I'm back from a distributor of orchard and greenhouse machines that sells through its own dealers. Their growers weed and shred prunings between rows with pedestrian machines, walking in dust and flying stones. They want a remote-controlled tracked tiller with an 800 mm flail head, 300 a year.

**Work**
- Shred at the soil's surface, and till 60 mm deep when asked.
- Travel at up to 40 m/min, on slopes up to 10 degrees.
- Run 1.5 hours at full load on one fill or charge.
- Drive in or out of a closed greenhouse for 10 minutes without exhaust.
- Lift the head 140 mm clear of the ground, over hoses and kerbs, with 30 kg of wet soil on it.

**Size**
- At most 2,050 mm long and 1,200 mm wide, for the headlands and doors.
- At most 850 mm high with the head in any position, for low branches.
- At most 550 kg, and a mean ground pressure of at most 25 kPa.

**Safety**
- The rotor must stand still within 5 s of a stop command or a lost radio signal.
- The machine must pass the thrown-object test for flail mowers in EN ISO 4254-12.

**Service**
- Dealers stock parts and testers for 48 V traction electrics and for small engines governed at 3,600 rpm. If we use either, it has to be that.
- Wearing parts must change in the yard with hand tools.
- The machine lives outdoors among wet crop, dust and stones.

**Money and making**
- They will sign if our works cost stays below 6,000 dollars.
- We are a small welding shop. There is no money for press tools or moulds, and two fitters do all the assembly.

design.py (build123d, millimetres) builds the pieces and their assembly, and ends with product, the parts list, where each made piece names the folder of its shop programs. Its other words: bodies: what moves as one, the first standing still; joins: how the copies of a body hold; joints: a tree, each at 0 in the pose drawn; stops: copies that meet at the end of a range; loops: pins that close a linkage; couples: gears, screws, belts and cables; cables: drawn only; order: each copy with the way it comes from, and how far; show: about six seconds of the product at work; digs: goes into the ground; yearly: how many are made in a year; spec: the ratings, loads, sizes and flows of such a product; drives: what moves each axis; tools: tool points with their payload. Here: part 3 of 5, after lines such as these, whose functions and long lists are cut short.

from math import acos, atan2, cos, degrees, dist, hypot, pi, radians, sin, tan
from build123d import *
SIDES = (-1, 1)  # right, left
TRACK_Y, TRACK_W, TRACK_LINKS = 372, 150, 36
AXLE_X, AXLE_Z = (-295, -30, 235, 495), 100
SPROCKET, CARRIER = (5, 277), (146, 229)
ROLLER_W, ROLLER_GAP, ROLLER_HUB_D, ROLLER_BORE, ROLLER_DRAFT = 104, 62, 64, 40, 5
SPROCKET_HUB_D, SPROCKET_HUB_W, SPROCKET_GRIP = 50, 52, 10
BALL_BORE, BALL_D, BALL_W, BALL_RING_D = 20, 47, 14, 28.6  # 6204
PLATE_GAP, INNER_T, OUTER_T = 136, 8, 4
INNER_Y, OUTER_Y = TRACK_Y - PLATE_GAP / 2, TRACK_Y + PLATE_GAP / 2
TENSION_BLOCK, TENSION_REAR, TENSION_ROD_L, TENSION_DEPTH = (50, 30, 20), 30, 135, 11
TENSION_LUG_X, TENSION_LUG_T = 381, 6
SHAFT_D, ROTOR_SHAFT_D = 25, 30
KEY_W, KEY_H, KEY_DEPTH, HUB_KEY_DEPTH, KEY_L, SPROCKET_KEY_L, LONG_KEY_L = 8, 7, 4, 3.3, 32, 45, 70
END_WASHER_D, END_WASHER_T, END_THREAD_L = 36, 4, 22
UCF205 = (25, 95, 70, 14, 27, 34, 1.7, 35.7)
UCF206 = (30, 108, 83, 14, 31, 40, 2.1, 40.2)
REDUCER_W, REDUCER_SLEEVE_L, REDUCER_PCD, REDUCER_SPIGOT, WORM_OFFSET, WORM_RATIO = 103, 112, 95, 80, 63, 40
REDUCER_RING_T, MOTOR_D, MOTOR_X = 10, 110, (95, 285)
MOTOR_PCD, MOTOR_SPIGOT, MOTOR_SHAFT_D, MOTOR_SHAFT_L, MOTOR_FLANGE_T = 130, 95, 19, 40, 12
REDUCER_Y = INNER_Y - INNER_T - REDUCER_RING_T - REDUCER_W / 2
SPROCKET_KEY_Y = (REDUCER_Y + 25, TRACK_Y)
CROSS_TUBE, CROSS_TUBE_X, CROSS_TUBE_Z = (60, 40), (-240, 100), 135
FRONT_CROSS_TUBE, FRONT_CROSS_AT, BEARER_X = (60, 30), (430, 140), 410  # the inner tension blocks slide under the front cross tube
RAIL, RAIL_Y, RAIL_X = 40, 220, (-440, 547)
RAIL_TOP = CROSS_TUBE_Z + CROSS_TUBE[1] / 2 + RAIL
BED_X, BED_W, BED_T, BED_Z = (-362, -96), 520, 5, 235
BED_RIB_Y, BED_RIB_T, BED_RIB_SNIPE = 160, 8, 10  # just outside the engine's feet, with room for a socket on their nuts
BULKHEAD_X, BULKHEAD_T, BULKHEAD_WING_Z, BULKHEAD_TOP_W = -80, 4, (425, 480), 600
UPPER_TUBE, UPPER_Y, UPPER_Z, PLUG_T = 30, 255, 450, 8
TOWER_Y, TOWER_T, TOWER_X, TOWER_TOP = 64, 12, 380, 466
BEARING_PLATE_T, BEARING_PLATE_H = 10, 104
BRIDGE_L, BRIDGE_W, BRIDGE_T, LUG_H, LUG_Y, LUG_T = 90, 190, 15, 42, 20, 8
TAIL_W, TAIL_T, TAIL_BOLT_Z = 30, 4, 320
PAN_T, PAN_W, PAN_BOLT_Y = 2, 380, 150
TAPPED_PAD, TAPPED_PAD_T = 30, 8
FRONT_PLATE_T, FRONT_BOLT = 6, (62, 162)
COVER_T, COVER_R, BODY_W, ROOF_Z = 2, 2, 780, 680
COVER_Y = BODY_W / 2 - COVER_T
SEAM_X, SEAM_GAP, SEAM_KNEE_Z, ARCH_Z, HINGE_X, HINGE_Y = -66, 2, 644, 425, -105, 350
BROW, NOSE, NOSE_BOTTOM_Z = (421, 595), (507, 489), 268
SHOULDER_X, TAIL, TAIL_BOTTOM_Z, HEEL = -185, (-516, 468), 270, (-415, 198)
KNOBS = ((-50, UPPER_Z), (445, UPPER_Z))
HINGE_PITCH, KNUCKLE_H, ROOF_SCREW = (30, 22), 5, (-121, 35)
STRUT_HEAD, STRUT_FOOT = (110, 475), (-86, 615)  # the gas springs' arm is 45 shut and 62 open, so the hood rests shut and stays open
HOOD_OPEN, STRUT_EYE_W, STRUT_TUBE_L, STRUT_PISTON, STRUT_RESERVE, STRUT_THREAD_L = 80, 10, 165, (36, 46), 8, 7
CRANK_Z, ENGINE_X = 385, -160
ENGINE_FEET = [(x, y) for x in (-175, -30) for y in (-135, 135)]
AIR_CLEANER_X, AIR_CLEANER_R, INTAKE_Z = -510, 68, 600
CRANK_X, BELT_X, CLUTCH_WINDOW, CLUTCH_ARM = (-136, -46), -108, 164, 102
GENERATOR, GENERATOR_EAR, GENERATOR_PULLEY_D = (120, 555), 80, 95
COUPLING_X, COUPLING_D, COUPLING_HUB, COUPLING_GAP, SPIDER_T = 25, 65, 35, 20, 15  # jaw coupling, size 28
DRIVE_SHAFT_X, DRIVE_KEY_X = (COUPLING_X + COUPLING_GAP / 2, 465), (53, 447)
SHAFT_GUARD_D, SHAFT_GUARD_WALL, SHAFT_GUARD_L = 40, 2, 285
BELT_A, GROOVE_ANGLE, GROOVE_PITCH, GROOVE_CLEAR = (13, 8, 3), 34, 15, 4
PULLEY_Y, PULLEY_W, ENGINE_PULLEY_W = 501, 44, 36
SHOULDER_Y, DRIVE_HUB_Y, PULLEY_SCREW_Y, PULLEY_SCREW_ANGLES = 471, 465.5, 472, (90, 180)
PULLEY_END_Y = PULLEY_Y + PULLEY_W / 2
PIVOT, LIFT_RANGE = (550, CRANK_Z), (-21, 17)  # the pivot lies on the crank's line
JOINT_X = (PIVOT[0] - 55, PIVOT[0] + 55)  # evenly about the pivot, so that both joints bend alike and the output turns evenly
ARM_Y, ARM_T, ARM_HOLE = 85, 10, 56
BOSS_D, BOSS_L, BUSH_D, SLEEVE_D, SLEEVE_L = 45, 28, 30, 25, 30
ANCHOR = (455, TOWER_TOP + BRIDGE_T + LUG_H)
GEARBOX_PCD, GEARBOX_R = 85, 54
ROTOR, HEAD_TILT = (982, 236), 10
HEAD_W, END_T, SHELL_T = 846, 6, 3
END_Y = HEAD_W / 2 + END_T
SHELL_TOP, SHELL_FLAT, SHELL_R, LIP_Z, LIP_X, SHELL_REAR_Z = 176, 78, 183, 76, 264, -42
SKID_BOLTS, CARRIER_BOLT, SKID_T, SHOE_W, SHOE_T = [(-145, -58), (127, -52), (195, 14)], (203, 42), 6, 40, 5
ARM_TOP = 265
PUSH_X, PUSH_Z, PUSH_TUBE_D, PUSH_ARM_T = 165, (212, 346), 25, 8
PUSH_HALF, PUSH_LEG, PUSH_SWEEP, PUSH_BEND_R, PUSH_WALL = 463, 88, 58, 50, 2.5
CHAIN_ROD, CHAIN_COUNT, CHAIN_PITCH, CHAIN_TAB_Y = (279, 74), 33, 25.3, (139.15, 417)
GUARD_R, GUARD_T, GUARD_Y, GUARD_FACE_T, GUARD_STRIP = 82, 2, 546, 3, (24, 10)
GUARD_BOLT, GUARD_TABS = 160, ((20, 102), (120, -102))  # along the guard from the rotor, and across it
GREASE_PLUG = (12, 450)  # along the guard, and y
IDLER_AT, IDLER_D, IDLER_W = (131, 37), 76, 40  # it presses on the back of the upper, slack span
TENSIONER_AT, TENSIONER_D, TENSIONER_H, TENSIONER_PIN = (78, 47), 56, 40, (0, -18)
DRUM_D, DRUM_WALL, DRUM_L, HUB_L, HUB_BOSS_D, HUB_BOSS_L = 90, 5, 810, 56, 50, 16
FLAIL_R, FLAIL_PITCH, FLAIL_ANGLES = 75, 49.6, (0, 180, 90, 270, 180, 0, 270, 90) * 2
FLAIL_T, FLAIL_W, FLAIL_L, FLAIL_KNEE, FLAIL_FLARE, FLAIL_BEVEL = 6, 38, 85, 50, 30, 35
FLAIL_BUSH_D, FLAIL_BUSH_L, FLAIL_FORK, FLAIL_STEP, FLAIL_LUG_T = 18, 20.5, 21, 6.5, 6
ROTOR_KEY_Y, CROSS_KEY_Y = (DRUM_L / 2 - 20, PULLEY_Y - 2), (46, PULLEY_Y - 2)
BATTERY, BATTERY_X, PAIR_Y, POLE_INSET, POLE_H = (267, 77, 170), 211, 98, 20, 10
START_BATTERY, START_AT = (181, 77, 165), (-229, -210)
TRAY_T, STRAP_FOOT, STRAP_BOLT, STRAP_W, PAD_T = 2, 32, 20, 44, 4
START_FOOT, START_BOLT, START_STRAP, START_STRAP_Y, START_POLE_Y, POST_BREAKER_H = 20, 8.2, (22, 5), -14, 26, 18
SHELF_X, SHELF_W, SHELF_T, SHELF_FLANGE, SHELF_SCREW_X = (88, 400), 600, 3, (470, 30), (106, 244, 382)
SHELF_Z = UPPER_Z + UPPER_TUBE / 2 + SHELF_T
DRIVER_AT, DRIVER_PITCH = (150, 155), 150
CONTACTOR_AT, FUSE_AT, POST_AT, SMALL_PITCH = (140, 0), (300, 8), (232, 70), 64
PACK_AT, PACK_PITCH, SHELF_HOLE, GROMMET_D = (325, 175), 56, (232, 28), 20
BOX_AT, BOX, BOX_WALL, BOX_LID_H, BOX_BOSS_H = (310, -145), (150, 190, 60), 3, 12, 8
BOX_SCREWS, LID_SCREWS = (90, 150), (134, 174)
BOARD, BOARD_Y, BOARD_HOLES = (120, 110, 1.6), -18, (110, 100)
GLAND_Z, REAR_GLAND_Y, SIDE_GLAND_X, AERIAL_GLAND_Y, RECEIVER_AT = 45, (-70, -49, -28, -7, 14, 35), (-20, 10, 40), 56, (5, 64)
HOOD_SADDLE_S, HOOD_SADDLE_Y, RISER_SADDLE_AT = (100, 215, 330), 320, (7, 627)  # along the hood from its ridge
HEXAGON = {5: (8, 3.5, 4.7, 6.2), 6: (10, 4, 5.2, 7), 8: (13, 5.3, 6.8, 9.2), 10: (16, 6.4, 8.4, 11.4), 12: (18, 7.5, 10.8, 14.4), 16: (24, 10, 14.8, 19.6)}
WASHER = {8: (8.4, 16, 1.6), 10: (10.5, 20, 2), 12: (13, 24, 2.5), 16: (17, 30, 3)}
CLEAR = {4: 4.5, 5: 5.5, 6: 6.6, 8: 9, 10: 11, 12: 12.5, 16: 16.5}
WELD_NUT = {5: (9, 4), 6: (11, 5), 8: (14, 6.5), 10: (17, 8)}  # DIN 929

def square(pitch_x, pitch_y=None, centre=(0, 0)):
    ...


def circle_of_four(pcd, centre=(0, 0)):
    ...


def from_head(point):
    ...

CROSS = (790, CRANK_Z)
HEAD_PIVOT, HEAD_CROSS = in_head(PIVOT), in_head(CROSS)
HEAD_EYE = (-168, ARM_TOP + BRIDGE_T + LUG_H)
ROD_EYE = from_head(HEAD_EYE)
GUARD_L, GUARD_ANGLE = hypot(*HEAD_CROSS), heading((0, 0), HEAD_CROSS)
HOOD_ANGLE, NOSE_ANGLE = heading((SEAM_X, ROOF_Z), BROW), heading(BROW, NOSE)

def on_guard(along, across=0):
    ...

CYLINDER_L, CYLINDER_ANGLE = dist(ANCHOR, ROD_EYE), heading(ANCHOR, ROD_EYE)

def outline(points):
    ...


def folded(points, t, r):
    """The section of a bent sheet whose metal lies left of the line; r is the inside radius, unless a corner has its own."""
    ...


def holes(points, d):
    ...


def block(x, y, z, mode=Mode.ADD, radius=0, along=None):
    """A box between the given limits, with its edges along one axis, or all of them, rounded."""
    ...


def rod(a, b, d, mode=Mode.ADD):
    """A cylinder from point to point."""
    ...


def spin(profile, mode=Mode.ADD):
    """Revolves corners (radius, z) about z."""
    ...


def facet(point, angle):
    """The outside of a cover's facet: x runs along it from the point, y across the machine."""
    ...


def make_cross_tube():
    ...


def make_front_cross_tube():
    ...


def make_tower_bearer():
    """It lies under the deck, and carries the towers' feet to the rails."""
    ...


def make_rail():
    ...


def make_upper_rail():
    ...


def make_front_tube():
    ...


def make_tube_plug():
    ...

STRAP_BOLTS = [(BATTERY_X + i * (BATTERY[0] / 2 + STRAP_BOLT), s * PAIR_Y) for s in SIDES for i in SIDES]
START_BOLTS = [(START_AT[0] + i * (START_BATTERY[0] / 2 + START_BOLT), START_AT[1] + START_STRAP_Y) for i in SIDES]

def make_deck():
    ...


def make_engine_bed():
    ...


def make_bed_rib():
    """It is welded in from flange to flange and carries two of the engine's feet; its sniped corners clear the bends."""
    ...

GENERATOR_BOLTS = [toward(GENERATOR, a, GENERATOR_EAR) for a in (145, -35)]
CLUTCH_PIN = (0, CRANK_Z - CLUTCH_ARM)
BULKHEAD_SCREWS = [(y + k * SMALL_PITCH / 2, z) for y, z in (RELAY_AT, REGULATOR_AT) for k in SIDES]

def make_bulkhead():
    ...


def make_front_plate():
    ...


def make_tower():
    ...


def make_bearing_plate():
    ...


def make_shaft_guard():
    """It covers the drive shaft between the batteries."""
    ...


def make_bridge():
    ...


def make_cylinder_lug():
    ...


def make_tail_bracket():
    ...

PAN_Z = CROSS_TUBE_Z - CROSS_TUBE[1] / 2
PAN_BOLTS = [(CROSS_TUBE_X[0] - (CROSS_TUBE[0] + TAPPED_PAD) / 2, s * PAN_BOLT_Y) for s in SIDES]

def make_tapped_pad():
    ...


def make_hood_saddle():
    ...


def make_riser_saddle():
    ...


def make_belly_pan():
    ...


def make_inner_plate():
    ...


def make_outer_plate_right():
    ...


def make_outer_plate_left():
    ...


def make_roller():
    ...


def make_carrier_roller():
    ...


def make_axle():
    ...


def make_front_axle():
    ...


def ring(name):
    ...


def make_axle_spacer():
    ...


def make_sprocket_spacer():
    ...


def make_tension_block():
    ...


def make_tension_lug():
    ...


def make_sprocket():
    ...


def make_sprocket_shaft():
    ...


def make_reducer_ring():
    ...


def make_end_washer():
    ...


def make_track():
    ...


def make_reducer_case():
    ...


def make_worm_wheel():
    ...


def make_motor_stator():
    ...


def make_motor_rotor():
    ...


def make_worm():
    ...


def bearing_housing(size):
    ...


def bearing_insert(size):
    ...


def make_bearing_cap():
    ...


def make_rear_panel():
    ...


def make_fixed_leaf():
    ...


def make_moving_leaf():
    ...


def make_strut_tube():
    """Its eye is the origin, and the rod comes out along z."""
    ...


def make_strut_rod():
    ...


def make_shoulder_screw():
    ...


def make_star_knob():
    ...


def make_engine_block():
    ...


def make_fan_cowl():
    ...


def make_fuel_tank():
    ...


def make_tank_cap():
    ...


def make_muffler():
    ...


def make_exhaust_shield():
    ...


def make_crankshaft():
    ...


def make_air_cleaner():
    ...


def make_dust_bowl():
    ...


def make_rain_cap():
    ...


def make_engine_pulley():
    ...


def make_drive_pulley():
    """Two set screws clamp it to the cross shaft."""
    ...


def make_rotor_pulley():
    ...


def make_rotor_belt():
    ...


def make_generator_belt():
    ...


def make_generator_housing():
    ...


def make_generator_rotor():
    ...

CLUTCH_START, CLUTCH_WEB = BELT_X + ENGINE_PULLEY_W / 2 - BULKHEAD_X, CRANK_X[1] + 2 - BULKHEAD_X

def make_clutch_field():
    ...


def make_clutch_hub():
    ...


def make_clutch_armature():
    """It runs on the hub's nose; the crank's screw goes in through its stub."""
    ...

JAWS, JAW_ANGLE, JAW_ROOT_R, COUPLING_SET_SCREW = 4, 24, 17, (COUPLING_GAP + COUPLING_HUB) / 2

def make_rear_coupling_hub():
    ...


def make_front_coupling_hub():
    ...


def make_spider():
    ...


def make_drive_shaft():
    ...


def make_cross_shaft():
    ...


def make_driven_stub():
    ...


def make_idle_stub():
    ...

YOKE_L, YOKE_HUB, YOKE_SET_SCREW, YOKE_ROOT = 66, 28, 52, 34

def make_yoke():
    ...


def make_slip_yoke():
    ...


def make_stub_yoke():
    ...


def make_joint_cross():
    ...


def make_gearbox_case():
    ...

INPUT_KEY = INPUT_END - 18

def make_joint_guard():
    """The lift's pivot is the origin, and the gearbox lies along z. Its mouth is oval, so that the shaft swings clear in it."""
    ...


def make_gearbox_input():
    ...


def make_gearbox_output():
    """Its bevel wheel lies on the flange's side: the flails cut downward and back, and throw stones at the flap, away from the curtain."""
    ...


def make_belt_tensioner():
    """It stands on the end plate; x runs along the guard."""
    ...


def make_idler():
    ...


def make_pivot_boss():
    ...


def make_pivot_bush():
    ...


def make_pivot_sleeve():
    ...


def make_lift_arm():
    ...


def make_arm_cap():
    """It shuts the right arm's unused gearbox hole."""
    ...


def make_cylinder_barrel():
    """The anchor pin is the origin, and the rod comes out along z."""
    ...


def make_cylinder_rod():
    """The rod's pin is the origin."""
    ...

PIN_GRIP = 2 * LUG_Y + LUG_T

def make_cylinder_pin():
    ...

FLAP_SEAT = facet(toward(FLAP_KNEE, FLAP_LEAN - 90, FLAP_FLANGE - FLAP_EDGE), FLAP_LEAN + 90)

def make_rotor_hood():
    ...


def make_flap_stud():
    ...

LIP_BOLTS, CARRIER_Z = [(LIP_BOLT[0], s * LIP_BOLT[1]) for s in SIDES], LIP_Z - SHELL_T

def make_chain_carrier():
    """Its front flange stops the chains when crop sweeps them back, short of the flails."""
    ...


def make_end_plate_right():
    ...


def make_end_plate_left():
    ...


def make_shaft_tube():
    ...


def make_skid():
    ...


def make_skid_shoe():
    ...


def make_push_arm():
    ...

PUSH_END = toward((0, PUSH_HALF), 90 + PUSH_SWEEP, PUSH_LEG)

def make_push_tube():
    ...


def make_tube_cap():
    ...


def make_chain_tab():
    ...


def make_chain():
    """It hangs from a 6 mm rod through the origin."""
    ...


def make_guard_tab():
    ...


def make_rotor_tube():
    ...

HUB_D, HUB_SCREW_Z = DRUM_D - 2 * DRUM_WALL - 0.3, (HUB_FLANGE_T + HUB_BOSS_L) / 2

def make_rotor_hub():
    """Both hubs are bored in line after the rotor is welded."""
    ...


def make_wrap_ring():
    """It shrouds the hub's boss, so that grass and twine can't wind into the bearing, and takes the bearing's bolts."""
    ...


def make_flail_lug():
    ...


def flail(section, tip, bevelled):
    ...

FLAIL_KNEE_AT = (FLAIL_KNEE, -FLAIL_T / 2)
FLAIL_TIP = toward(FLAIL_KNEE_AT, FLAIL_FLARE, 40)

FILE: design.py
def make_straight_flail(bevelled=True):
    return flail([(0, -FLAIL_T / 2), (FLAIL_L, -FLAIL_T / 2)], facet((FLAIL_L, -FLAIL_T / 2), 0), bevelled)


def make_bent_flail(bevelled=True):
    return flail([(0, -FLAIL_T / 2), FLAIL_KNEE_AT, FLAIL_TIP], facet(FLAIL_TIP, FLAIL_FLARE), bevelled)


def make_flail_bush():
    return ring("flail bush")


# ---------------------------------------------------------------- batteries and controls

def battery(size, pole_y=0):
    length, width, height = size
    with BuildPart() as part:
        block((-length / 2, length / 2), (-width / 2, width / 2), (0, height), radius=4, along=Axis.Z)
        for s in SIDES:
            rod((s * (length / 2 - POLE_INSET), pole_y, height), (s * (length / 2 - POLE_INSET), pole_y, height + POLE_H), 12)
    return part.part


def tray(length, width, foot, bolt, bolt_y=0):
    w, half = width / 2 + TRAY_T + 0.3, length / 2 + foot
    with BuildPart() as part:
        extrude(Plane.YZ * folded([(-w, 28), (-w, 0), (w, 0), (w, 28)], TRAY_T, TRAY_T), half, both=True)
        for s in SIDES:
            rod((s * (length / 2 + bolt), bolt_y, 0), (s * (length / 2 + bolt), bolt_y, TRAY_T), CLEAR[8], Mode.SUBTRACT)
    return part.part


def make_battery_tray():
    return tray(BATTERY[0], 2 * BATTERY[1] + 4, STRAP_FOOT, STRAP_BOLT)


def make_start_tray():
    return tray(START_BATTERY[0], START_BATTERY[1] + 4, START_FOOT, START_BOLT, START_STRAP_Y)


STRAP_H = BATTERY[2] + PAD_T


def battery_pad(size, width):
    """6 mm foam over the top and ends, drawn as the strap squeezes it."""
    x, top, low = size[0] / 2, size[2], size[2] - 70
    half = [(x, top), (x, low), (x + PAD_T, low), (x + PAD_T, top + PAD_T, TRAY_T)]
    with BuildPart() as part:
        extrude(Plane.XZ * outline(half + [(-px, *rest) for px, *rest in half[::-1]]), width / 2, both=True)
    return part.part


def make_battery_strap():
    x, height, end = BATTERY[0] / 2 + PAD_T, STRAP_H, BATTERY[0] / 2 + STRAP_FOOT
    with BuildPart() as part:
        extrude(Plane.XZ * folded([(-end, 0), (-x, 0), (-x, height), (x, height), (x, 0), (end, 0)], TRAY_T, TRAY_T), STRAP_W / 2, both=True)
        for s in SIDES:
            rod((s * (BATTERY[0] / 2 + STRAP_BOLT), 0, 0), (s * (BATTERY[0] / 2 + STRAP_BOLT), 0, TRAY_T), CLEAR[8], Mode.SUBTRACT)
    return part.part


def make_start_strap():
    half = START_BATTERY[0] / 2
    with BuildPart() as part:
        with BuildSketch():
            RectangleRounded(2 * (half + START_FOOT), START_STRAP[0], 6)
            holes([(s * (half + START_BOLT), 0) for s in SIDES], CLEAR[8])
        extrude(amount=START_STRAP[1])
    return part.part


def make_post_breaker():
    with BuildPart() as part:
        block((-12, 22), (-11, 11), (0, POST_BREAKER_H), radius=4, along=Axis.Z)
        rod((0, 0, 0), (0, 0, POLE_H), 12, Mode.SUBTRACT)
    return part.part


DRIVER_SCREWS = [(DRIVER_AT[0], s * DRIVER_AT[1] + k * DRIVER_PITCH / 2) for s in SIDES for k in SIDES]
SMALL_SCREWS = [(CONTACTOR_AT[0], CONTACTOR_AT[1] + k * SMALL_PITCH / 2) for k in SIDES] + [(x + k * SMALL_PITCH / 2, y) for x, y in (FUSE_AT, POST_AT) for k in SIDES]
SHELF_NUTS = DRIVER_SCREWS + SMALL_SCREWS + square(*BOX_SCREWS, centre=BOX_AT)
SHELF_SCREWS = [(x, s * (UPPER_Y + (UPPER_TUBE + TAPPED_PAD) / 2)) for x in SHELF_SCREW_X for s in SIDES]
PACK_BOLTS = [(PACK_AT[0] + k * PACK_PITCH / 2, PACK_AT[1]) for k in SIDES]


def make_shelf():
    (rear, front), (flange_w, flange_h), t = SHELF_X, SHELF_FLANGE, SHELF_T
    with BuildPart() as part:
        extrude(Plane.XZ * folded([(front - t, flange_h - t), (front - t, 0), (rear, 0), (rear, -flange_h)], t, t), flange_w / 2, both=True)
        block((rear + 3 * t, front - 3 * t), (-SHELF_W / 2, SHELF_W / 2), (-t, 0), radius=6, along=Axis.Z)
        with BuildSketch():
            for points, d in ((SHELF_SCREWS, CLEAR[6]), (PACK_BOLTS, CLEAR[8]), ([SHELF_HOLE], GROMMET_D), (SHELF_NUTS, CLEAR[5])):
                with Locations(*points):
                    Circle(d / 2)
        extrude(amount=-t, mode=Mode.SUBTRACT)
    return part.part


def make_grommet():
    r = GROMMET_D / 2
    with BuildPart() as part:
        spin([(7, 2), (r + 2.5, 2), (r + 2.5, 0), (r, 0), (r, -SHELF_T), (r + 1, -SHELF_T), (r, -SHELF_T - 2), (7, -SHELF_T - 2)])
    return part.part


def footed(length, width, pitch):
    """A base flange along x with two screw holes."""
    block((-length / 2, length / 2), (-width / 2, width / 2), (0, 3), radius=3, along=Axis.Z)
    for s in SIDES:
        rod((s * pitch / 2, 0, 0), (s * pitch / 2, 0, 3), CLEAR[5], Mode.SUBTRACT)


def make_motor_driver():
    with BuildPart() as part:
        footed(DRIVER_PITCH + 14, 80, DRIVER_PITCH)
        block((-67, 67), (-40, 40), (3, 34))
        for k in range(-3, 4):
            block((-67, 67), (10 * k - 3, 10 * k + 3), (26, 34), Mode.SUBTRACT)
        block((-72, 72), (40, 50), (4, 20))  # terminals
    return part.part


def make_contactor():
    with BuildPart() as part:
        footed(SMALL_PITCH + 14, 40, SMALL_PITCH)
        rod((0, 0, 0), (0, 0, 50), 48)
        for s in SIDES:
            rod((0, s * 13, 50), (0, s * 13, 62), 8)
    return part.part


def make_start_relay():
    with BuildPart() as part:
        footed(SMALL_PITCH + 14, 28, SMALL_PITCH)
        block((-22, 22), (-14, 14), (3, 34), radius=2, along=Axis.Z)
    return part.part


def make_regulator():
    with BuildPart() as part:
        footed(SMALL_PITCH + 14, 40, SMALL_PITCH)
        block((-24, 24), (-20, 20), (3, 30))
        for k in range(-2, 3):
            block((9 * k - 2.5, 9 * k + 2.5), (-20, 20), (22, 30), Mode.SUBTRACT)
    return part.part


def stud_block(studs):
    with BuildPart() as part:
        footed(SMALL_PITCH + 14, 26, SMALL_PITCH)
        block((-24, 24), (-13, 13), (3, 14), radius=2, along=Axis.Z)
        for x in studs:
            rod((x, 0, 14), (x, 0, 26), 8)
    return part.part


PACK_AXIS_Z = 56


def make_power_pack():
    with BuildPart() as part:
        block((-42, 42), (-25, 25), (0, 100), radius=3, along=Axis.Y)
        rod((0, -25, PACK_AXIS_Z), (0, -125, PACK_AXIS_Z), 84)  # motor
        rod((0, 25, PACK_AXIS_Z), (0, 40, PACK_AXIS_Z), 70)  # the tank's spigot
        rod((-52, -45, 72), (-52, -95, 72), 36)  # its starter
        for z in (32, 70):
            rod((-42, 0, z), (-85, 0, z), 34)  # valve coils: lower, raise
        block((-85, -70), (-8, 8), (32, 70))  # their plug
        for z in (52, 82):
            rod((42, 0, z), (56, 0, z), 18)  # G1/4
        for s in SIDES:
            rod((s * PACK_PITCH / 2, 0, 0), (s * PACK_PITCH / 2, 0, 18), 8, Mode.SUBTRACT)
    return part.part


def make_oil_tank():
    with BuildPart() as part:
        block((-50, 50), (36, 130), (8, 104), radius=14, along=Axis.Y)
        rod((0, 25, PACK_AXIS_Z), (0, 36, PACK_AXIS_Z), 80)
        rod((0, 25, PACK_AXIS_Z), (0, 40, PACK_AXIS_Z), 70, Mode.SUBTRACT)
        rod((0, 60, 100), (0, 60, 116), 30)  # filler and breather
    return part.part


BOARD_Z = BOX_WALL + BOX_BOSS_H
BOARD_SCREWS = square(*BOARD_HOLES, centre=(0, BOARD_Y))
GLANDS = [((-BOX[0] / 2, y, GLAND_Z), (-1, 0, 0)) for y in REAR_GLAND_Y] + [((x, BOX[1] / 2, GLAND_Z), (0, 1, 0)) for x in SIDE_GLAND_X] + [((-BOX[0] / 2, AERIAL_GLAND_Y, GLAND_Z), (-1, 0, 0))]


def make_control_box():
    x, y, height = BOX[0] / 2, BOX[1] / 2, BOX[2]
    with BuildPart() as part:
        block((-x, x), (-y, y), (0, height), radius=6, along=Axis.Z)
        block((BOX_WALL - x, x - BOX_WALL), (BOX_WALL - y, y - BOX_WALL), (BOX_WALL, height), Mode.SUBTRACT, 3, Axis.Z)
        for point in square(*LID_SCREWS):
            rod((*point, 0), (*point, height), 12)
            rod((*point, height), (*point, height - 12), 4, Mode.SUBTRACT)
        for point in BOARD_SCREWS:
            rod((*point, 0), (*point, BOARD_Z), 7)
            rod((*point, BOARD_Z), (*point, BOX_WALL), 3, Mode.SUBTRACT)
        for point in square(*BOX_SCREWS):
            rod((*point, 0), (*point, BOX_WALL), CLEAR[5], Mode.SUBTRACT)
        for point, way in GLANDS:
            rod(point, Vector(point) - Vector(way) * BOX_WALL, 12, Mode.SUBTRACT)
    return part.part

def make_box_lid():
    x, y = BOX[0] / 2, BOX[1] / 2
    with BuildPart() as part:
        block((-x, x), (-y, y), (0, BOX_LID_H), radius=6, along=Axis.Z)
        block((BOX_WALL - x, x - BOX_WALL), (BOX_WALL - y, y - BOX_WALL), (0, BOX_LID_H - BOX_WALL), Mode.SUBTRACT, 3, Axis.Z)
        for point in square(*LID_SCREWS):
            rod((*point, 0), (*point, BOX_LID_H), 12)
            rod((*point, 0), (*point, BOX_LID_H), CLEAR[4], Mode.SUBTRACT)
    return part.part


def make_control_board():
    with BuildPart() as part:
        with BuildSketch():
            Rectangle(*BOARD[:2])
            holes(square(*BOARD_HOLES), 3.2)
        extrude(amount=BOARD[2])
    return part.part


def make_receiver():
    with BuildPart() as part:
        block((-23, 23), (-13, 13), (0, 15), radius=2)
    return part.part


# ---------------------------------------------------------------- standard parts

def hexagon(across, height, start=0):
    corner = across / 2 / cos(pi / 6)
    with BuildPart(mode=Mode.PRIVATE) as part:
        with BuildSketch(Plane.XY.offset(start)):
            RegularPolygon(corner, 6)
        extrude(amount=height)
        drop = across * 0.06
        spin([(0, start), (across / 2, start), (corner + 0.01, start + drop), (corner + 0.01, start + height - drop), (across / 2, start + height), (0, start + height)], Mode.INTERSECT)
    return part.part


def shank(d, length):
    spin([(0, 0), (d / 2, 0), (d / 2, 0.6 - length), (d / 2 - 0.6, -length), (0, -length)])


def hex_bolt(d, length):
    with BuildPart() as part:
        add(hexagon(*HEXAGON[d][:2]))
        shank(d, length)
    return part.part


def socket_screw(d, length, head_d, head_h, dome):
    with BuildPart() as part:
        spin([(0, 0), (head_d / 2, 0), (head_d / 2, head_h, dome), (0, head_h)])
        shank(d, length)
        with BuildSketch(Plane.XY.offset(head_h)):
            RegularPolygon(0.33 * d, 6, major_radius=False)
        extrude(amount=-head_h / 2, mode=Mode.SUBTRACT)
    return part.part


def cap_screw(d, length):
    return socket_screw(d, length, {8: 13, 10: 16}[d], d, 0.8)


def button_screw(d, length):
    return socket_screw(d, length, *{3: (5.7, 1.65, 1.3), 4: (7.6, 2.2, 1.8), 5: (9.5, 2.75, 2.3), 6: (10.5, 3.3, 2.7)}[d])


def stud(d, length):
    with BuildPart() as part:
        shank(d, length)
    return part.part


def nut(d, lock=True):
    across, _, height, lock_height = HEXAGON[d]
    with BuildPart() as part:
        add(hexagon(across, height))
        if lock:
            spin([(0, height), (0.47 * across, height), (0.4 * across, lock_height), (0, lock_height)])
        rod((0, 0, 0), (0, 0, lock_height), d, Mode.SUBTRACT)
    return part.part


def weld_nut(d):
    with BuildPart() as part:
        add(hexagon(*WELD_NUT[d]))
        rod((0, 0, 0), (0, 0, WELD_NUT[d][1]), d, Mode.SUBTRACT)
    return part.part


def plain_ring(bore_d, outside, height):
    with BuildPart() as part:
        spin([(bore_d / 2, 0), (outside / 2, 0), (outside / 2, height), (bore_d / 2, height)])
    return part.part


def key(length):
    """It lies along z, with its underside on x = 0."""
    with BuildPart() as part:
        with BuildSketch(Plane((0, 0, 0), x_dir=(0, 0, 1), z_dir=(1, 0, 0))):
            SlotOverall(length, KEY_W)
        extrude(amount=KEY_H)
    return part.part


def make_gland():
    with BuildPart() as part:
        with BuildSketch():
            RegularPolygon(7.5, 6, major_radius=False)
        extrude(amount=3.5)
        spin([(0, -8), (6, -8), (6, 5.5), (8.4, 5.5), (8.4, 16), (6, 22), (0, 22)])
        rod((0, 0, -8), (0, 0, 22), 6.8, Mode.SUBTRACT)
    return part.part


# ---------------------------------------------------------------- places

X, Y, Z = Vector(1, 0, 0), Vector(0, 1, 0), Vector(0, 0, 1)
HEAD = Pos(ROTOR[0], 0, ROTOR[1]) * Rot(0, -HEAD_TILT, 0)
ENGINE = Pos(ENGINE_X, 0, CRANK_Z)
CONTROL = Pos(*BOX_AT, SHELF_Z)
NOSE_FACE = facet(BROW, NOSE_ANGLE).location
RAM = Vector(cos(radians(CYLINDER_ANGLE)), 0, sin(radians(CYLINDER_ANGLE)))
STRUT = Vector(STRUT_FOOT[0] - STRUT_HEAD[0], 0, STRUT_FOOT[1] - STRUT_HEAD[1]).normalized()
STRUT_Y = COVER_Y - TAPPED_PAD_T - STRUT_EYE_W / 2
BEARING_X = TOWER_X + BEARING_PLATE_T


def at(point, axis, up=None):
    """A piece's z along the axis, and its x upward."""
    return Plane(point, x_dir=up or (X if abs(Vector(axis).Z) > 0.99 else Z), z_dir=axis).location


def upright(y, point=(0, 0)):
    """A plate drawn in side view, standing at y."""
    return Pos(point[0], y, point[1]) * Rot(90, 0, 0)


def outward(point, y, side):
    return at((point[0], side * y, point[1]), Y * side)


def inward(point, y, side):
    return at((point[0], side * y, point[1]), Y * -side)


def on_crank(x, y=0, z=CRANK_Z):
    return at((x, y, z), X)


def keyed(place, d, middle):
    return place * Pos(d / 2 - KEY_DEPTH, 0, middle)


def radial(place, d, length, z, angle=0):
    """A set screw whose tip bears on a shaft."""
    return place * Rot(0, 0, angle) * at((d / 2 + length, 0, z), X)


def guard(y, point=(0, 0)):
    return HEAD * upright(y) * Rot(0, 0, GUARD_ANGLE) * Pos(*point)


AXLES = [((x, AXLE_Z), s) for s in SIDES for x in AXLE_X[:3]] + [(CARRIER, s) for s in SIDES]
FRONT_AXLES = [((AXLE_X[3], AXLE_Z), s) for s in SIDES]
ROLLERS = AXLES[:6] + FRONT_AXLES + AXLES[6:]
PLATE_FACES = ((OUTER_Y + OUTER_T, 1), (INNER_Y - INNER_T, -1))
TENSIONERS = [(s * y, s * way) for s in SIDES for y, way in PLATE_FACES]
BALL_SEATS = [outward(p, TRACK_Y + k * (ROLLER_W - BALL_W) / 2 - BALL_W / 2, s) for p, s in ROLLERS for k in SIDES]
FLAIL_GROUPS = [HEAD * upright((k - 7.5) * FLAIL_PITCH) * Rot(0, 0, angle) for k, angle in enumerate(FLAIL_ANGLES)]
FLAIL_PIVOTS = [group * Pos(FLAIL_R, 0, 0) for group in FLAIL_GROUPS]
FLAIL_BOLTS = [FLAIL_PIVOTS[0] * Rot(180, 0, 0), *FLAIL_PIVOTS[1:]]  # the outermost draws out away from the end plate
FLAIL_GRIP = FLAIL_FORK / 2 + FLAIL_LUG_T
SPROCKET_BEARINGS = [inward(SPROCKET, OUTER_Y, s) for s in SIDES]
SMALL_BEARINGS = SPROCKET_BEARINGS + [on_crank(BEARING_X), HEAD * outward(HEAD_CROSS, END_Y, 1)]
ROTOR_BEARINGS = [HEAD * outward((0, 0), END_Y, s) for s in SIDES]
HEAD_BOLTS = [(p, s) for s in SIDES for p in square(UCF206[2])] + [(p, 1) for p in square(UCF205[2], centre=HEAD_CROSS)]
JOINTS = [(x, 0, CRANK_Z) for x in JOINT_X]
YOKES = [at(point, X * s) for point, s in zip(JOINTS, SIDES)]
COUPLING = [at((COUPLING_X, 0, CRANK_Z), X * s) for s in SIDES]
DRIVE_SET_SCREWS = [radial(COUPLING[1], SHAFT_D, 12, COUPLING_SET_SCREW, 90), *[radial(place, SHAFT_D, 12, YOKE_SET_SCREW, 180) for place in YOKES], radial(COUPLING[0], ROTOR_SHAFT_D, 12, COUPLING_SET_SCREW, 90)]
GEARBOX_INPUT = at((CROSS[0], 0, CRANK_Z), -X)
CROSS_SHAFT, ROTOR_SHAFT, IDLE_END = (HEAD * outward(p, 0, s) for p, s in ((HEAD_CROSS, 1), ((0, 0), 1), ((0, 0), -1)))
SHAFT_ENDS = [inward(SPROCKET, REDUCER_Y - REDUCER_SLEEVE_L / 2, s) for s in SIDES] + [shaft * Pos(0, 0, PULLEY_END_Y) for shaft in (CROSS_SHAFT, ROTOR_SHAFT)]
SHAFT_ENDS += [outward(p, PIN_GRIP / 2, s) for p in (ANCHOR, ROD_EYE) for s in SIDES]
IDLER = on_guard(*IDLER_AT)
START_TOP = BED_Z + TRAY_T + START_BATTERY[2]
START_POLES = [(START_AT[0] + s * (START_BATTERY[0] / 2 - POLE_INSET), START_AT[1] + START_POLE_Y) for s in SIDES]
BATTERY_Y = [s * PAIR_Y + k * BATTERY[1] / 2 for s in SIDES for k in SIDES]
MOTORS = [on_crank(SPROCKET[0] + MOTOR_X[0], s * REDUCER_Y, SPROCKET[1] + WORM_OFFSET) for s in SIDES]
GENERATOR_PLACE = at((BULKHEAD_X, *GENERATOR), X, (0, cos(radians(35)), -sin(radians(35))))
AIR_CLEANER = Pos(AIR_CLEANER_X, 0, INTAKE_Z)
TUBE_ENDS = [HEAD * at((PUSH_X + PUSH_END[0], s * PUSH_END[1], z), (PUSH_END[0], s * (PUSH_END[1] - PUSH_HALF), 0)) for z in PUSH_Z for s in SIDES]
TAPPED_PADS = [inward(p, COVER_Y, s) for p in (STRUT_FOOT, STRUT_HEAD) for s in SIDES] + [at((*p, SHELF_Z - SHELF_T), -Z) for p in SHELF_SCREWS] + [Pos(*p, PAN_Z) for p in PAN_BOLTS]
TAPPED_PADS += [on_crank(BULKHEAD_X, *CLUTCH_PIN)]
HOOD_SADDLES = [facet((SEAM_X, ROOF_Z), HOOD_ANGLE).location * at((along, s * HOOD_SADDLE_Y, -COVER_T), X, Y) for s in SIDES for along in HOOD_SADDLE_S]
RISER_SADDLE = at((BULKHEAD_X, *RISER_SADDLE_AT), Z, Y)
GREASE_PORT = guard(GREASE_PLUG[1], (GREASE_PLUG[0], -GUARD_R)) * Rot(90, 0, 0)  # a grease gun reaches the rotor's bearing here
FLAP = HEAD * FLAP_SEAT.location
FLAP_OUT = Plane(FLAP).z_dir
CHAIN_AT = from_head(CHAIN_ROD)
CHAIN_Y, CHAIN_ROD_L = [(k - (CHAIN_COUNT - 1) / 2) * CHAIN_PITCH for k in range(CHAIN_COUNT)], 860  # its lock nuts only keep it from sliding out, and are left snug

if __name__ == "__main__":
    cross_tube, rail, upper_rail, plug, tower, bridge, lug, tail_bracket = make_cross_tube(), make_rail(), make_upper_rail(), make_tube_plug(), make_tower(), make_bridge(), make_cylinder_lug(), make_tail_bracket()
    inner_plate, roller, carrier, axle, front_axle, spacer = make_inner_plate(), make_roller(), make_carrier_roller(), make_axle(), make_front_axle(), make_axle_spacer()
    tension_block, tension_lug, sprocket, sprocket_shaft, sprocket_spacer = make_tension_block(), make_tension_lug(), make_sprocket(), make_sprocket_shaft(), make_sprocket_spacer()
    reducer_ring, end_washer, track, reducer, worm_wheel, stator, motor_rotor = make_reducer_ring(), make_end_washer(), make_track(), make_reducer_case(), make_worm_wheel(), make_motor_stator(), make_motor_rotor()
    ball_inner, ball_outer = plain_ring(BALL_BORE, BALL_RING_D, BALL_W), plain_ring(BALL_RING_D + 0.1, BALL_D, BALL_W)
    housing_25, insert_25, housing_30, insert_30 = bearing_housing(UCF205), bearing_insert(UCF205), bearing_housing(UCF206), bearing_insert(UCF206)
    rear_panel, knob, yoke, cylinder_pin, worm = make_rear_panel(), make_star_knob(), make_yoke(), make_cylinder_pin(), make_worm()
    arm, boss, bush, sleeve, skid, shoe, push_arm, push_tube = make_lift_arm(), make_pivot_boss(), make_pivot_bush(), make_pivot_sleeve(), make_skid(), make_skid_shoe(), make_push_arm(), make_push_tube()
    chain_tab, chain, guard_tab, hub, flail_lug = make_chain_tab(), make_chain(), make_guard_tab(), make_rotor_hub(), make_flail_lug()
    straight_flail, bent_flail, flail_bush, flap_stud = make_straight_flail(), make_bent_flail(), make_flail_bush(), make_flap_stud()
    cell, battery_tray, battery_strap, driver, gland, short_key = battery(BATTERY), make_battery_tray(), make_battery_strap(), make_motor_driver(), make_gland(), key(KEY_L)
    bolt = {size: hex_bolt(*size) for size in ((6, 12), (8, 16), (8, 20), (8, 25), (8, 30), (8, 190), (10, 16), (10, 25), (10, 30), (10, 35), (12, 50), (16, 65))}
    button = {size: button_screw(*size) for size in ((3, 8), (4, 20), (5, 12), (6, 12), (6, 16))}
    lock_nut, washer, fixed_nut = {d: nut(d) for d in HEXAGON}, {d: plain_ring(*WASHER[d]) for d in WASHER}, {d: weld_nut(d) for d in WELD_NUT}
    plain_nut, tension_rod, grub_6, grub_8, bearing_screw, wide_washer = nut(8, False), stud(8, TENSION_ROD_L), stud(6, 6), stud(8, 12), cap_screw(10, 25), plain_ring(11, 34, 3)
    motor_screw, tube_cap, foam_pad = cap_screw(8, 25), make_tube_cap(), battery_pad(BATTERY, STRAP_W)
    fixed_leaf, moving_leaf, strut_tube, strut_rod, shoulder_screw = make_fixed_leaf(), make_moving_leaf(), make_strut_tube(), make_strut_rod(), make_shoulder_screw()
    sprocket_key, tapped_pad, hood_saddle, joint_cross, wrap_ring = key(SPROCKET_KEY_L), make_tapped_pad(), make_hood_saddle(), make_joint_cross(), make_wrap_ring()
    generator_belt, generator_washer, hub_screw, bed_rib = make_generator_belt(), plain_ring(8.4, 24, 2), stud(8, 10), make_bed_rib()

    assembly = Compound(children=[
        *[upright(0, (x, CROSS_TUBE_Z)) * cross_tube for x in CROSS_TUBE_X],  # Cross tube
        upright(0, FRONT_CROSS_AT) * make_front_cross_tube(),  # Front cross tube-1
        upright(0, (BEARER_X, RAIL_TOP - CROSS_TUBE[1] / 2)) * make_tower_bearer(),  # Tower bearer-1
        *[on_crank(RAIL_X[0], s * RAIL_Y, RAIL_TOP - RAIL / 2) * rail for s in SIDES],  # Rail
        *[upright(s * (INNER_Y - INNER_T / 2)) * inner_plate for s in SIDES],  # Inner track plate
        Pos(0, 0, RAIL_TOP) * make_deck(),  # Deck-1
        Location() * make_engine_bed(),  # Engine bed-1
        *[upright(s * BED_RIB_Y, (sum(BED_X) / 2, RAIL_TOP)) * bed_rib for s in SIDES],  # Bed rib
        Location() * make_bulkhead(),  # Bulkhead-1
        Plane.YZ.offset(RAIL_X[1]).location * make_front_plate(),  # Front plate-1
        *[upright(s * TOWER_Y) * tower for s in SIDES],  # Tower
        on_crank(TOWER_X) * make_bearing_plate(),  # Bearing plate-1
        on_crank(TOWER_X - SHAFT_GUARD_L) * make_shaft_guard(),  # Shaft guard-1
        upright(0, KNOBS[1]) * make_front_tube(),  # Front tube-1
        *[outward(KNOBS[1], COVER_Y - PLUG_T, s) * plug for s in SIDES],  # Tube plug
        *[on_crank(BULKHEAD_X, s * UPPER_Y, UPPER_Z) * upper_rail for s in SIDES],  # Upper rail
        *[place * bridge for place in (Pos(ANCHOR[0], 0, TOWER_TOP), HEAD * Pos(HEAD_EYE[0], 0, ARM_TOP))],  # Bridge
        *[frame * upright(s * LUG_Y, point) * lug for frame, point in ((Location(), ANCHOR), (HEAD, HEAD_EYE)) for s in SIDES],  # Cylinder lug
        *[Pos(0, s * RAIL_Y, 0) * tail_bracket for s in SIDES],  # Tail bracket
        *[place * tapped_pad for place in TAPPED_PADS],  # Tapped pad
        *[place * hood_saddle for place in HOOD_SADDLES],  # Hood saddle
        RISER_SADDLE * make_riser_saddle(),  # Riser saddle-1
        *[at((*p, RAIL_TOP), -Z) * fixed_nut[8] for p in STRAP_BOLTS],  # Deck nut
        *[at((*p, BED_Z - BED_T), -Z) * fixed_nut[8] for p in START_BOLTS],  # Bed nut
        *[inward(KNOBS[0], COVER_Y - BULKHEAD_T, s) * fixed_nut[8] for s in SIDES],  # Knob nut
        *[at((ROOF_SCREW[0], s * ROOF_SCREW[1], ROOF_Z - COVER_T - BULKHEAD_T), -Z) * fixed_nut[6] for s in SIDES],  # Roof nut
        *[at((BULKHEAD_X - BULKHEAD_T, *p), -X) * fixed_nut[5] for p in BULKHEAD_SCREWS],  # Bulkhead nut
        *[on_crank(TAIL[0] + COVER_T + TAIL_T, s * RAIL_Y, TAIL_BOLT_Z) * fixed_nut[8] for s in SIDES],  # Tail nut
        Location() * make_belly_pan(),  # Belly pan-1
        *[at((RAIL_X[1] - PAN_T, s * FRONT_BOLT[0], FRONT_BOLT[1]), -X) * fixed_nut[8] for s in SIDES],  # Pan nut
        *[on_crank(RAIL_X[1] + FRONT_PLATE_T, s * FRONT_BOLT[0], FRONT_BOLT[1]) * bolt[8, 20] for s in SIDES],  # Pan front bolt, thread lock
        *[at((*p, PAN_Z - PAN_T), -Z) * bolt[6, 12] for p in PAN_BOLTS],  # Pan rear bolt, thread lock

        *[Pos(SPROCKET[0], s * REDUCER_Y, SPROCKET[1]) * reducer for s in SIDES],  # Reducer case
        *[outward(SPROCKET, REDUCER_Y, s) * worm_wheel for s in SIDES],  # Worm wheel
        *[place * worm for place in MOTORS],  # Worm
        *[place * stator for place in MOTORS],  # Motor stator
        *[place * motor_rotor for place in MOTORS],  # Motor rotor
        *[place * Pos(*p, MOTOR_FLANGE_T) * motor_screw for place in MOTORS for p in circle_of_four(MOTOR_PCD)],  # Motor screw, thread lock
        *[inward(SPROCKET, INNER_Y - INNER_T, s) * reducer_ring for s in SIDES],  # Reducer ring
        *[outward(p, INNER_Y, s) * bolt[8, 30] for s in SIDES for p in circle_of_four(REDUCER_PCD, SPROCKET)],  # Reducer bolt, thread lock
        *[outward(SPROCKET, 0, s) * sprocket_shaft for s in SIDES],  # Sprocket shaft
        *[keyed(outward(SPROCKET, 0, s), SHAFT_D, y) * sprocket_key for s in SIDES for y in SPROCKET_KEY_Y],  # Sprocket key
        *[place * end_washer for place in SHAFT_ENDS],  # End washer
        *[place * Pos(0, 0, END_WASHER_T) * bolt[8, 20] for place in SHAFT_ENDS],  # End bolt, thread lock
        *[outward(SPROCKET, TRACK_Y, s) * sprocket for s in SIDES],  # Sprocket
        *[outward(SPROCKET, TRACK_Y + SPROCKET_HUB_W / 2, s) * sprocket_spacer for s in SIDES],  # Sprocket spacer
        *[outward(p, TRACK_Y, s) * roller for p, s in ROLLERS[:8]],  # Roller
        *[outward(p, TRACK_Y, s) * carrier for p, s in ROLLERS[8:]],  # Carrier roller
        *[outward(p, TRACK_Y, s) * axle for p, s in AXLES],  # Axle
        *[outward(p, TRACK_Y, s) * front_axle for p, s in FRONT_AXLES],  # Front axle
        *[place * ball_inner for place in BALL_SEATS],  # Roller bearing 2RS inner ring
        *[place * ball_outer for place in BALL_SEATS],  # Roller bearing 2RS outer ring
        *[outward(p, y, s) * spacer for p, s in ROLLERS for y in (INNER_Y, TRACK_Y + ROLLER_W / 2)],  # Axle spacer
        upright(-OUTER_Y) * make_outer_plate_right(),  # Outer track plate right-1
        upright(OUTER_Y) * make_outer_plate_left(),  # Outer track plate left-1
        *[at((p[0], s * y, p[1]), Y * s * way) * washer[16] for y, way in PLATE_FACES for p, s in AXLES],  # Axle washer
        *[at((p[0], s * (y + way * WASHER[16][2]), p[1]), Y * s * way) * lock_nut[16] for y, way in PLATE_FACES for p, s in AXLES],  # Axle nut
        *[at((TENSION_LUG_X, y, AXLE_Z), X, Z * -way) * tension_lug for y, way in TENSIONERS],  # Tension lug
        *[upright(y + way * TENSION_BLOCK[2] / 2, (AXLE_X[3], AXLE_Z)) * tension_block for y, way in TENSIONERS],  # Tension block
        *[on_crank(AXLE_X[3] - TENSION_REAR + TENSION_DEPTH, y + way * TENSION_BLOCK[2] / 2, AXLE_Z) * tension_rod for y, way in TENSIONERS],  # Tension screw
        *[at((TENSION_LUG_X + k * TENSION_LUG_T / 2, y + way * TENSION_BLOCK[2] / 2, AXLE_Z), X * k) * plain_nut for y, way in TENSIONERS for k in SIDES],  # Tension nut
        *[at((AXLE_X[3], y + way * TENSION_BLOCK[2], AXLE_Z), Y * way) * lock_nut[16] for y, way in TENSIONERS],  # Front axle nut
        *[place * housing_25 for place in SMALL_BEARINGS],  # Shaft bearing housing
        *[place * insert_25 for place in SMALL_BEARINGS],  # Shaft bearing insert
        *[radial(place, SHAFT_D, 6, UCF205[7] - 4.5) * grub_6 for place in SMALL_BEARINGS] + [radial(place, ROTOR_SHAFT_D, 6, UCF206[7] - 4.5) * grub_6 for place in ROTOR_BEARINGS],  # Bearing set screw
        *[outward(p, OUTER_Y + OUTER_T, s) * bolt[10, 35] for s in SIDES for p in square(UCF205[2], centre=SPROCKET)],  # Sprocket bearing bolt
        *[inward(p, OUTER_Y - UCF205[3], s) * lock_nut[10] for s in SIDES for p in square(UCF205[2], centre=SPROCKET)],  # Sprocket bearing nut
        *[upright(s * TRACK_Y) * track for s in SIDES],  # Rubber track

        ENGINE * make_engine_block(),  # Engine block-1
        at((ENGINE_X - 205, 0, CRANK_Z), -X) * make_fan_cowl(),  # Fan cowl-1
        ENGINE * make_fuel_tank(),  # Fuel tank-1
        ENGINE * Pos(-93, 175, 290) * make_tank_cap(),  # Tank cap-1
        ENGINE * make_muffler(),  # Muffler-1
        ENGINE * make_exhaust_shield(),  # Exhaust shield-1
        on_crank(ENGINE_X) * make_crankshaft(),  # Crankshaft-1
        AIR_CLEANER * make_air_cleaner(),  # Air cleaner-1
        AIR_CLEANER * make_dust_bowl(),  # Dust bowl-1
        AIR_CLEANER * make_rain_cap(),  # Rain cap-1
        *[Pos(ENGINE_X + x, y, BED_Z + 15) * bolt[10, 35] for x, y in ENGINE_FEET],  # Engine bolt
        *[at((ENGINE_X + x, y, BED_Z - BED_T), -Z) * lock_nut[10] for x, y in ENGINE_FEET],  # Engine nut
        keyed(on_crank(0), SHAFT_D, sum(CRANK_X) / 2) * key(LONG_KEY_L),  # Crank key-1
        on_crank(BELT_X) * make_engine_pulley(),  # Engine pulley-1
        GENERATOR_PLACE * make_generator_housing(),  # Generator housing-1
        GENERATOR_PLACE * make_generator_rotor(),  # Generator rotor-1
        *[on_crank(BULKHEAD_X + 12, *p) * bolt[8, 30] for p in GENERATOR_BOLTS],  # Generator bolt
        *[at((BULKHEAD_X - BULKHEAD_T, *p), -X) * generator_washer for p in GENERATOR_BOLTS],  # Generator washer
        *[at((BULKHEAD_X - BULKHEAD_T - 2, *p), -X) * lock_nut[8] for p in GENERATOR_BOLTS],  # Generator nut
        *[Plane.YZ.offset(BELT_X + s * GROOVE_PITCH / 2).location * generator_belt for s in SIDES],  # Generator belt
        on_crank(BULKHEAD_X) * make_clutch_field(),  # Clutch field-1
        on_crank(BULKHEAD_X) * make_clutch_hub(),  # Clutch hub-1
        on_crank(BULKHEAD_X) * make_clutch_armature(),  # Clutch armature-1
        on_crank(BULKHEAD_X + CLUTCH_WEB + 6) * cap_screw(8, 25),  # Clutch screw, thread lock-1
        on_crank(BULKHEAD_X + TAPPED_PAD_T, *CLUTCH_PIN) * shoulder_screw,  # Clutch arm screw, thread lock-1
        COUPLING[0] * make_rear_coupling_hub(),  # Rear coupling hub-1
        COUPLING[1] * make_spider(),  # Coupling spider-1
        COUPLING[1] * make_front_coupling_hub(),  # Front coupling hub-1
        on_crank(0) * make_drive_shaft(),  # Drive shaft-1
        *[keyed(on_crank(0), SHAFT_D, x) * short_key for x in DRIVE_KEY_X] + [keyed(GEARBOX_INPUT, SHAFT_D, INPUT_KEY) * short_key, keyed(COUPLING[0], ROTOR_SHAFT_D, COUPLING_SET_SCREW) * short_key],  # Drive key
        *[on_crank(BEARING_X + UCF205[3], *p) * bearing_screw for p in square(UCF205[2], centre=(0, CRANK_Z))],  # Shaft bearing screw, thread lock
        *[place * yoke for place in YOKES],  # Yoke
        *[Pos(*point) * joint_cross for point in JOINTS],  # Joint cross
        at(JOINTS[0], X, Y) * make_slip_yoke(),  # Slip yoke-1
        at(JOINTS[1], -X, Y) * make_stub_yoke(),  # Stub yoke-1
        *[place * grub_8 for place in DRIVE_SET_SCREWS],  # Drive set screw, thread lock

        HEAD * make_rotor_hood(),  # Rotor hood-1
        HEAD * upright(END_T / 2 - END_Y) * make_end_plate_right(),  # End plate right-1
        HEAD * upright(END_Y - END_T / 2) * make_end_plate_left(),  # End plate left-1
        *[HEAD * upright(s * ARM_Y) * arm for s in SIDES],  # Lift arm
        *[outward(PIVOT, ARM_Y - BOSS_L / 2, s) * boss for s in SIDES],  # Pivot boss
        *[outward(PIVOT, ARM_Y - BOSS_L / 2, s) * bush for s in SIDES],  # Pivot bush
        *[outward(PIVOT, ARM_Y - SLEEVE_L / 2, s) * sleeve for s in SIDES],  # Pivot sleeve
        *[outward(PIVOT, ARM_Y + SLEEVE_L / 2, s) * washer[16] for s in SIDES],  # Pivot washer
        *[outward(PIVOT, ARM_Y + SLEEVE_L / 2 + WASHER[16][2], s) * bolt[16, 65] for s in SIDES],  # Pivot bolt
        *[inward(PIVOT, TOWER_Y - TOWER_T / 2, s) * lock_nut[16] for s in SIDES],  # Pivot nut

        at((ANCHOR[0], 0, ANCHOR[1]), RAM, Y.cross(RAM)) * make_cylinder_barrel(),  # Cylinder barrel-1
        at((ROD_EYE[0], 0, ROD_EYE[1]), RAM, Y.cross(RAM)) * make_cylinder_rod(),  # Cylinder rod-1
        *[outward(p, 0, 1) * cylinder_pin for p in (ANCHOR, ROD_EYE)],  # Cylinder pin
        HEAD * outward(HEAD_CROSS, ARM_Y + ARM_T / 2, 1) * make_shaft_tube(),  # Shaft tube-1
        HEAD * make_chain_carrier(),  # Chain carrier-1
        *[HEAD * upright(s * y, CHAIN_ROD) * chain_tab for y in CHAIN_TAB_Y for s in SIDES],  # Chain tab
        *[HEAD * Pos(*p, LIP_Z) * bolt[8, 20] for p in LIP_BOLTS],  # Lip bolt
        *[HEAD * at((*p, CARRIER_Z - SHELL_T), -Z) * lock_nut[8] for p in LIP_BOLTS],  # Lip nut
        *[HEAD * outward(CARRIER_BOLT, END_Y, s) * washer[10] for s in SIDES],  # Carrier washer
        *[HEAD * outward(CARRIER_BOLT, END_Y + WASHER[10][2], s) * bolt[10, 25] for s in SIDES],  # Carrier bolt
        *[HEAD * inward(CARRIER_BOLT, HEAD_W / 2 - SHELL_T, s) * lock_nut[10] for s in SIDES],  # Carrier nut
        *[HEAD * inward((0, 0), HEAD_W / 2, s) * wrap_ring for s in SIDES],  # Wrap ring
        *[HEAD * inward(p, HEAD_W / 2, s) * fixed_nut[10] for p, s in HEAD_BOLTS[8:]],  # Head bearing nut
        HEAD * inward(on_guard(*TENSIONER_AT), HEAD_W / 2, 1) * fixed_nut[10],  # Tensioner nut-1
        *[HEAD * inward(on_guard(*tab), HEAD_W / 2, 1) * fixed_nut[8] for tab in GUARD_TABS],  # Guard nut
        *[HEAD * outward(p, END_Y + UCF206[3], s) * bolt[10, 30] for p, s in HEAD_BOLTS],  # Head bearing bolt, thread lock
        *[place * housing_30 for place in ROTOR_BEARINGS],  # Rotor bearing housing
        *[place * insert_30 for place in ROTOR_BEARINGS],  # Rotor bearing insert
        ROTOR_BEARINGS[0] * make_bearing_cap(),  # Bearing cap-1
        Pos(CROSS[0], 0, CROSS[1]) * make_gearbox_case(),  # Gearbox case-1
        on_crank(PIVOT[0]) * make_joint_guard(),  # Joint guard-1
        HEAD * outward(HEAD_CROSS, ARM_Y + ARM_T / 2, -1) * make_arm_cap(),  # Arm cap-1
        GEARBOX_INPUT * make_gearbox_input(),  # Gearbox input-1
        CROSS_SHAFT * make_gearbox_output(),  # Gearbox output-1
        *[HEAD * outward(p, ARM_Y + ARM_T / 2, 1) * bolt[8, 25] for p in circle_of_four(GEARBOX_PCD, HEAD_CROSS)],  # Gearbox bolt, thread lock
        CROSS_SHAFT * make_cross_shaft(),  # Cross shaft-1
        *[keyed(CROSS_SHAFT, SHAFT_D, y) * short_key for y in CROSS_KEY_Y],  # Cross shaft key
        CROSS_SHAFT * Pos(0, 0, PULLEY_Y) * make_drive_pulley(),  # Drive pulley-1
        *[radial(CROSS_SHAFT, SHAFT_D, 12, PULLEY_SCREW_Y, angle) * grub_8 for angle in PULLEY_SCREW_ANGLES],  # Pulley set screw, thread lock
        ROTOR_SHAFT * make_driven_stub(),  # Driven stub-1
        IDLE_END * make_idle_stub(),  # Idle stub-1
        *[keyed(shaft, d, y) * short_key for shaft, d, y in zip((ROTOR_SHAFT, ROTOR_SHAFT, IDLE_END), (ROTOR_SHAFT_D, SHAFT_D) * 2, ROTOR_KEY_Y * 2)],  # Rotor key
        ROTOR_SHAFT * Pos(0, 0, PULLEY_Y) * make_rotor_pulley(),  # Rotor pulley-1
        HEAD * upright(PULLEY_Y) * make_rotor_belt(),  # Rotor belt-1
        guard(END_Y, (TENSIONER_AT[0], -TENSIONER_AT[1])) * Rot(180, 0, 0) * make_belt_tensioner(),  # Belt tensioner-1
        HEAD * outward(on_guard(*TENSIONER_AT), END_Y + TENSIONER_H, 1) * hex_bolt(10, 55),  # Tensioner bolt, thread lock-1
        HEAD * outward(IDLER, PULLEY_Y - IDLER_W / 2, 1) * make_idler(),  # Idler-1
        ROTOR_SHAFT * make_rotor_tube(),  # Rotor tube-1
        *[HEAD * outward((0, 0), DRUM_L / 2, s) * hub for s in SIDES],  # Rotor hub
        *[radial(HEAD * outward((0, 0), DRUM_L / 2, s), ROTOR_SHAFT_D, 10, HUB_SCREW_Z, 180) * hub_screw for s in SIDES],  # Hub set screw, thread lock
        *[group * Pos(0, 0, k * (FLAIL_GRIP - FLAIL_LUG_T / 2)) * flail_lug for group in FLAIL_GROUPS for k in SIDES],  # Flail lug
        *[pivot * straight_flail for pivot in FLAIL_PIVOTS],  # Straight flail
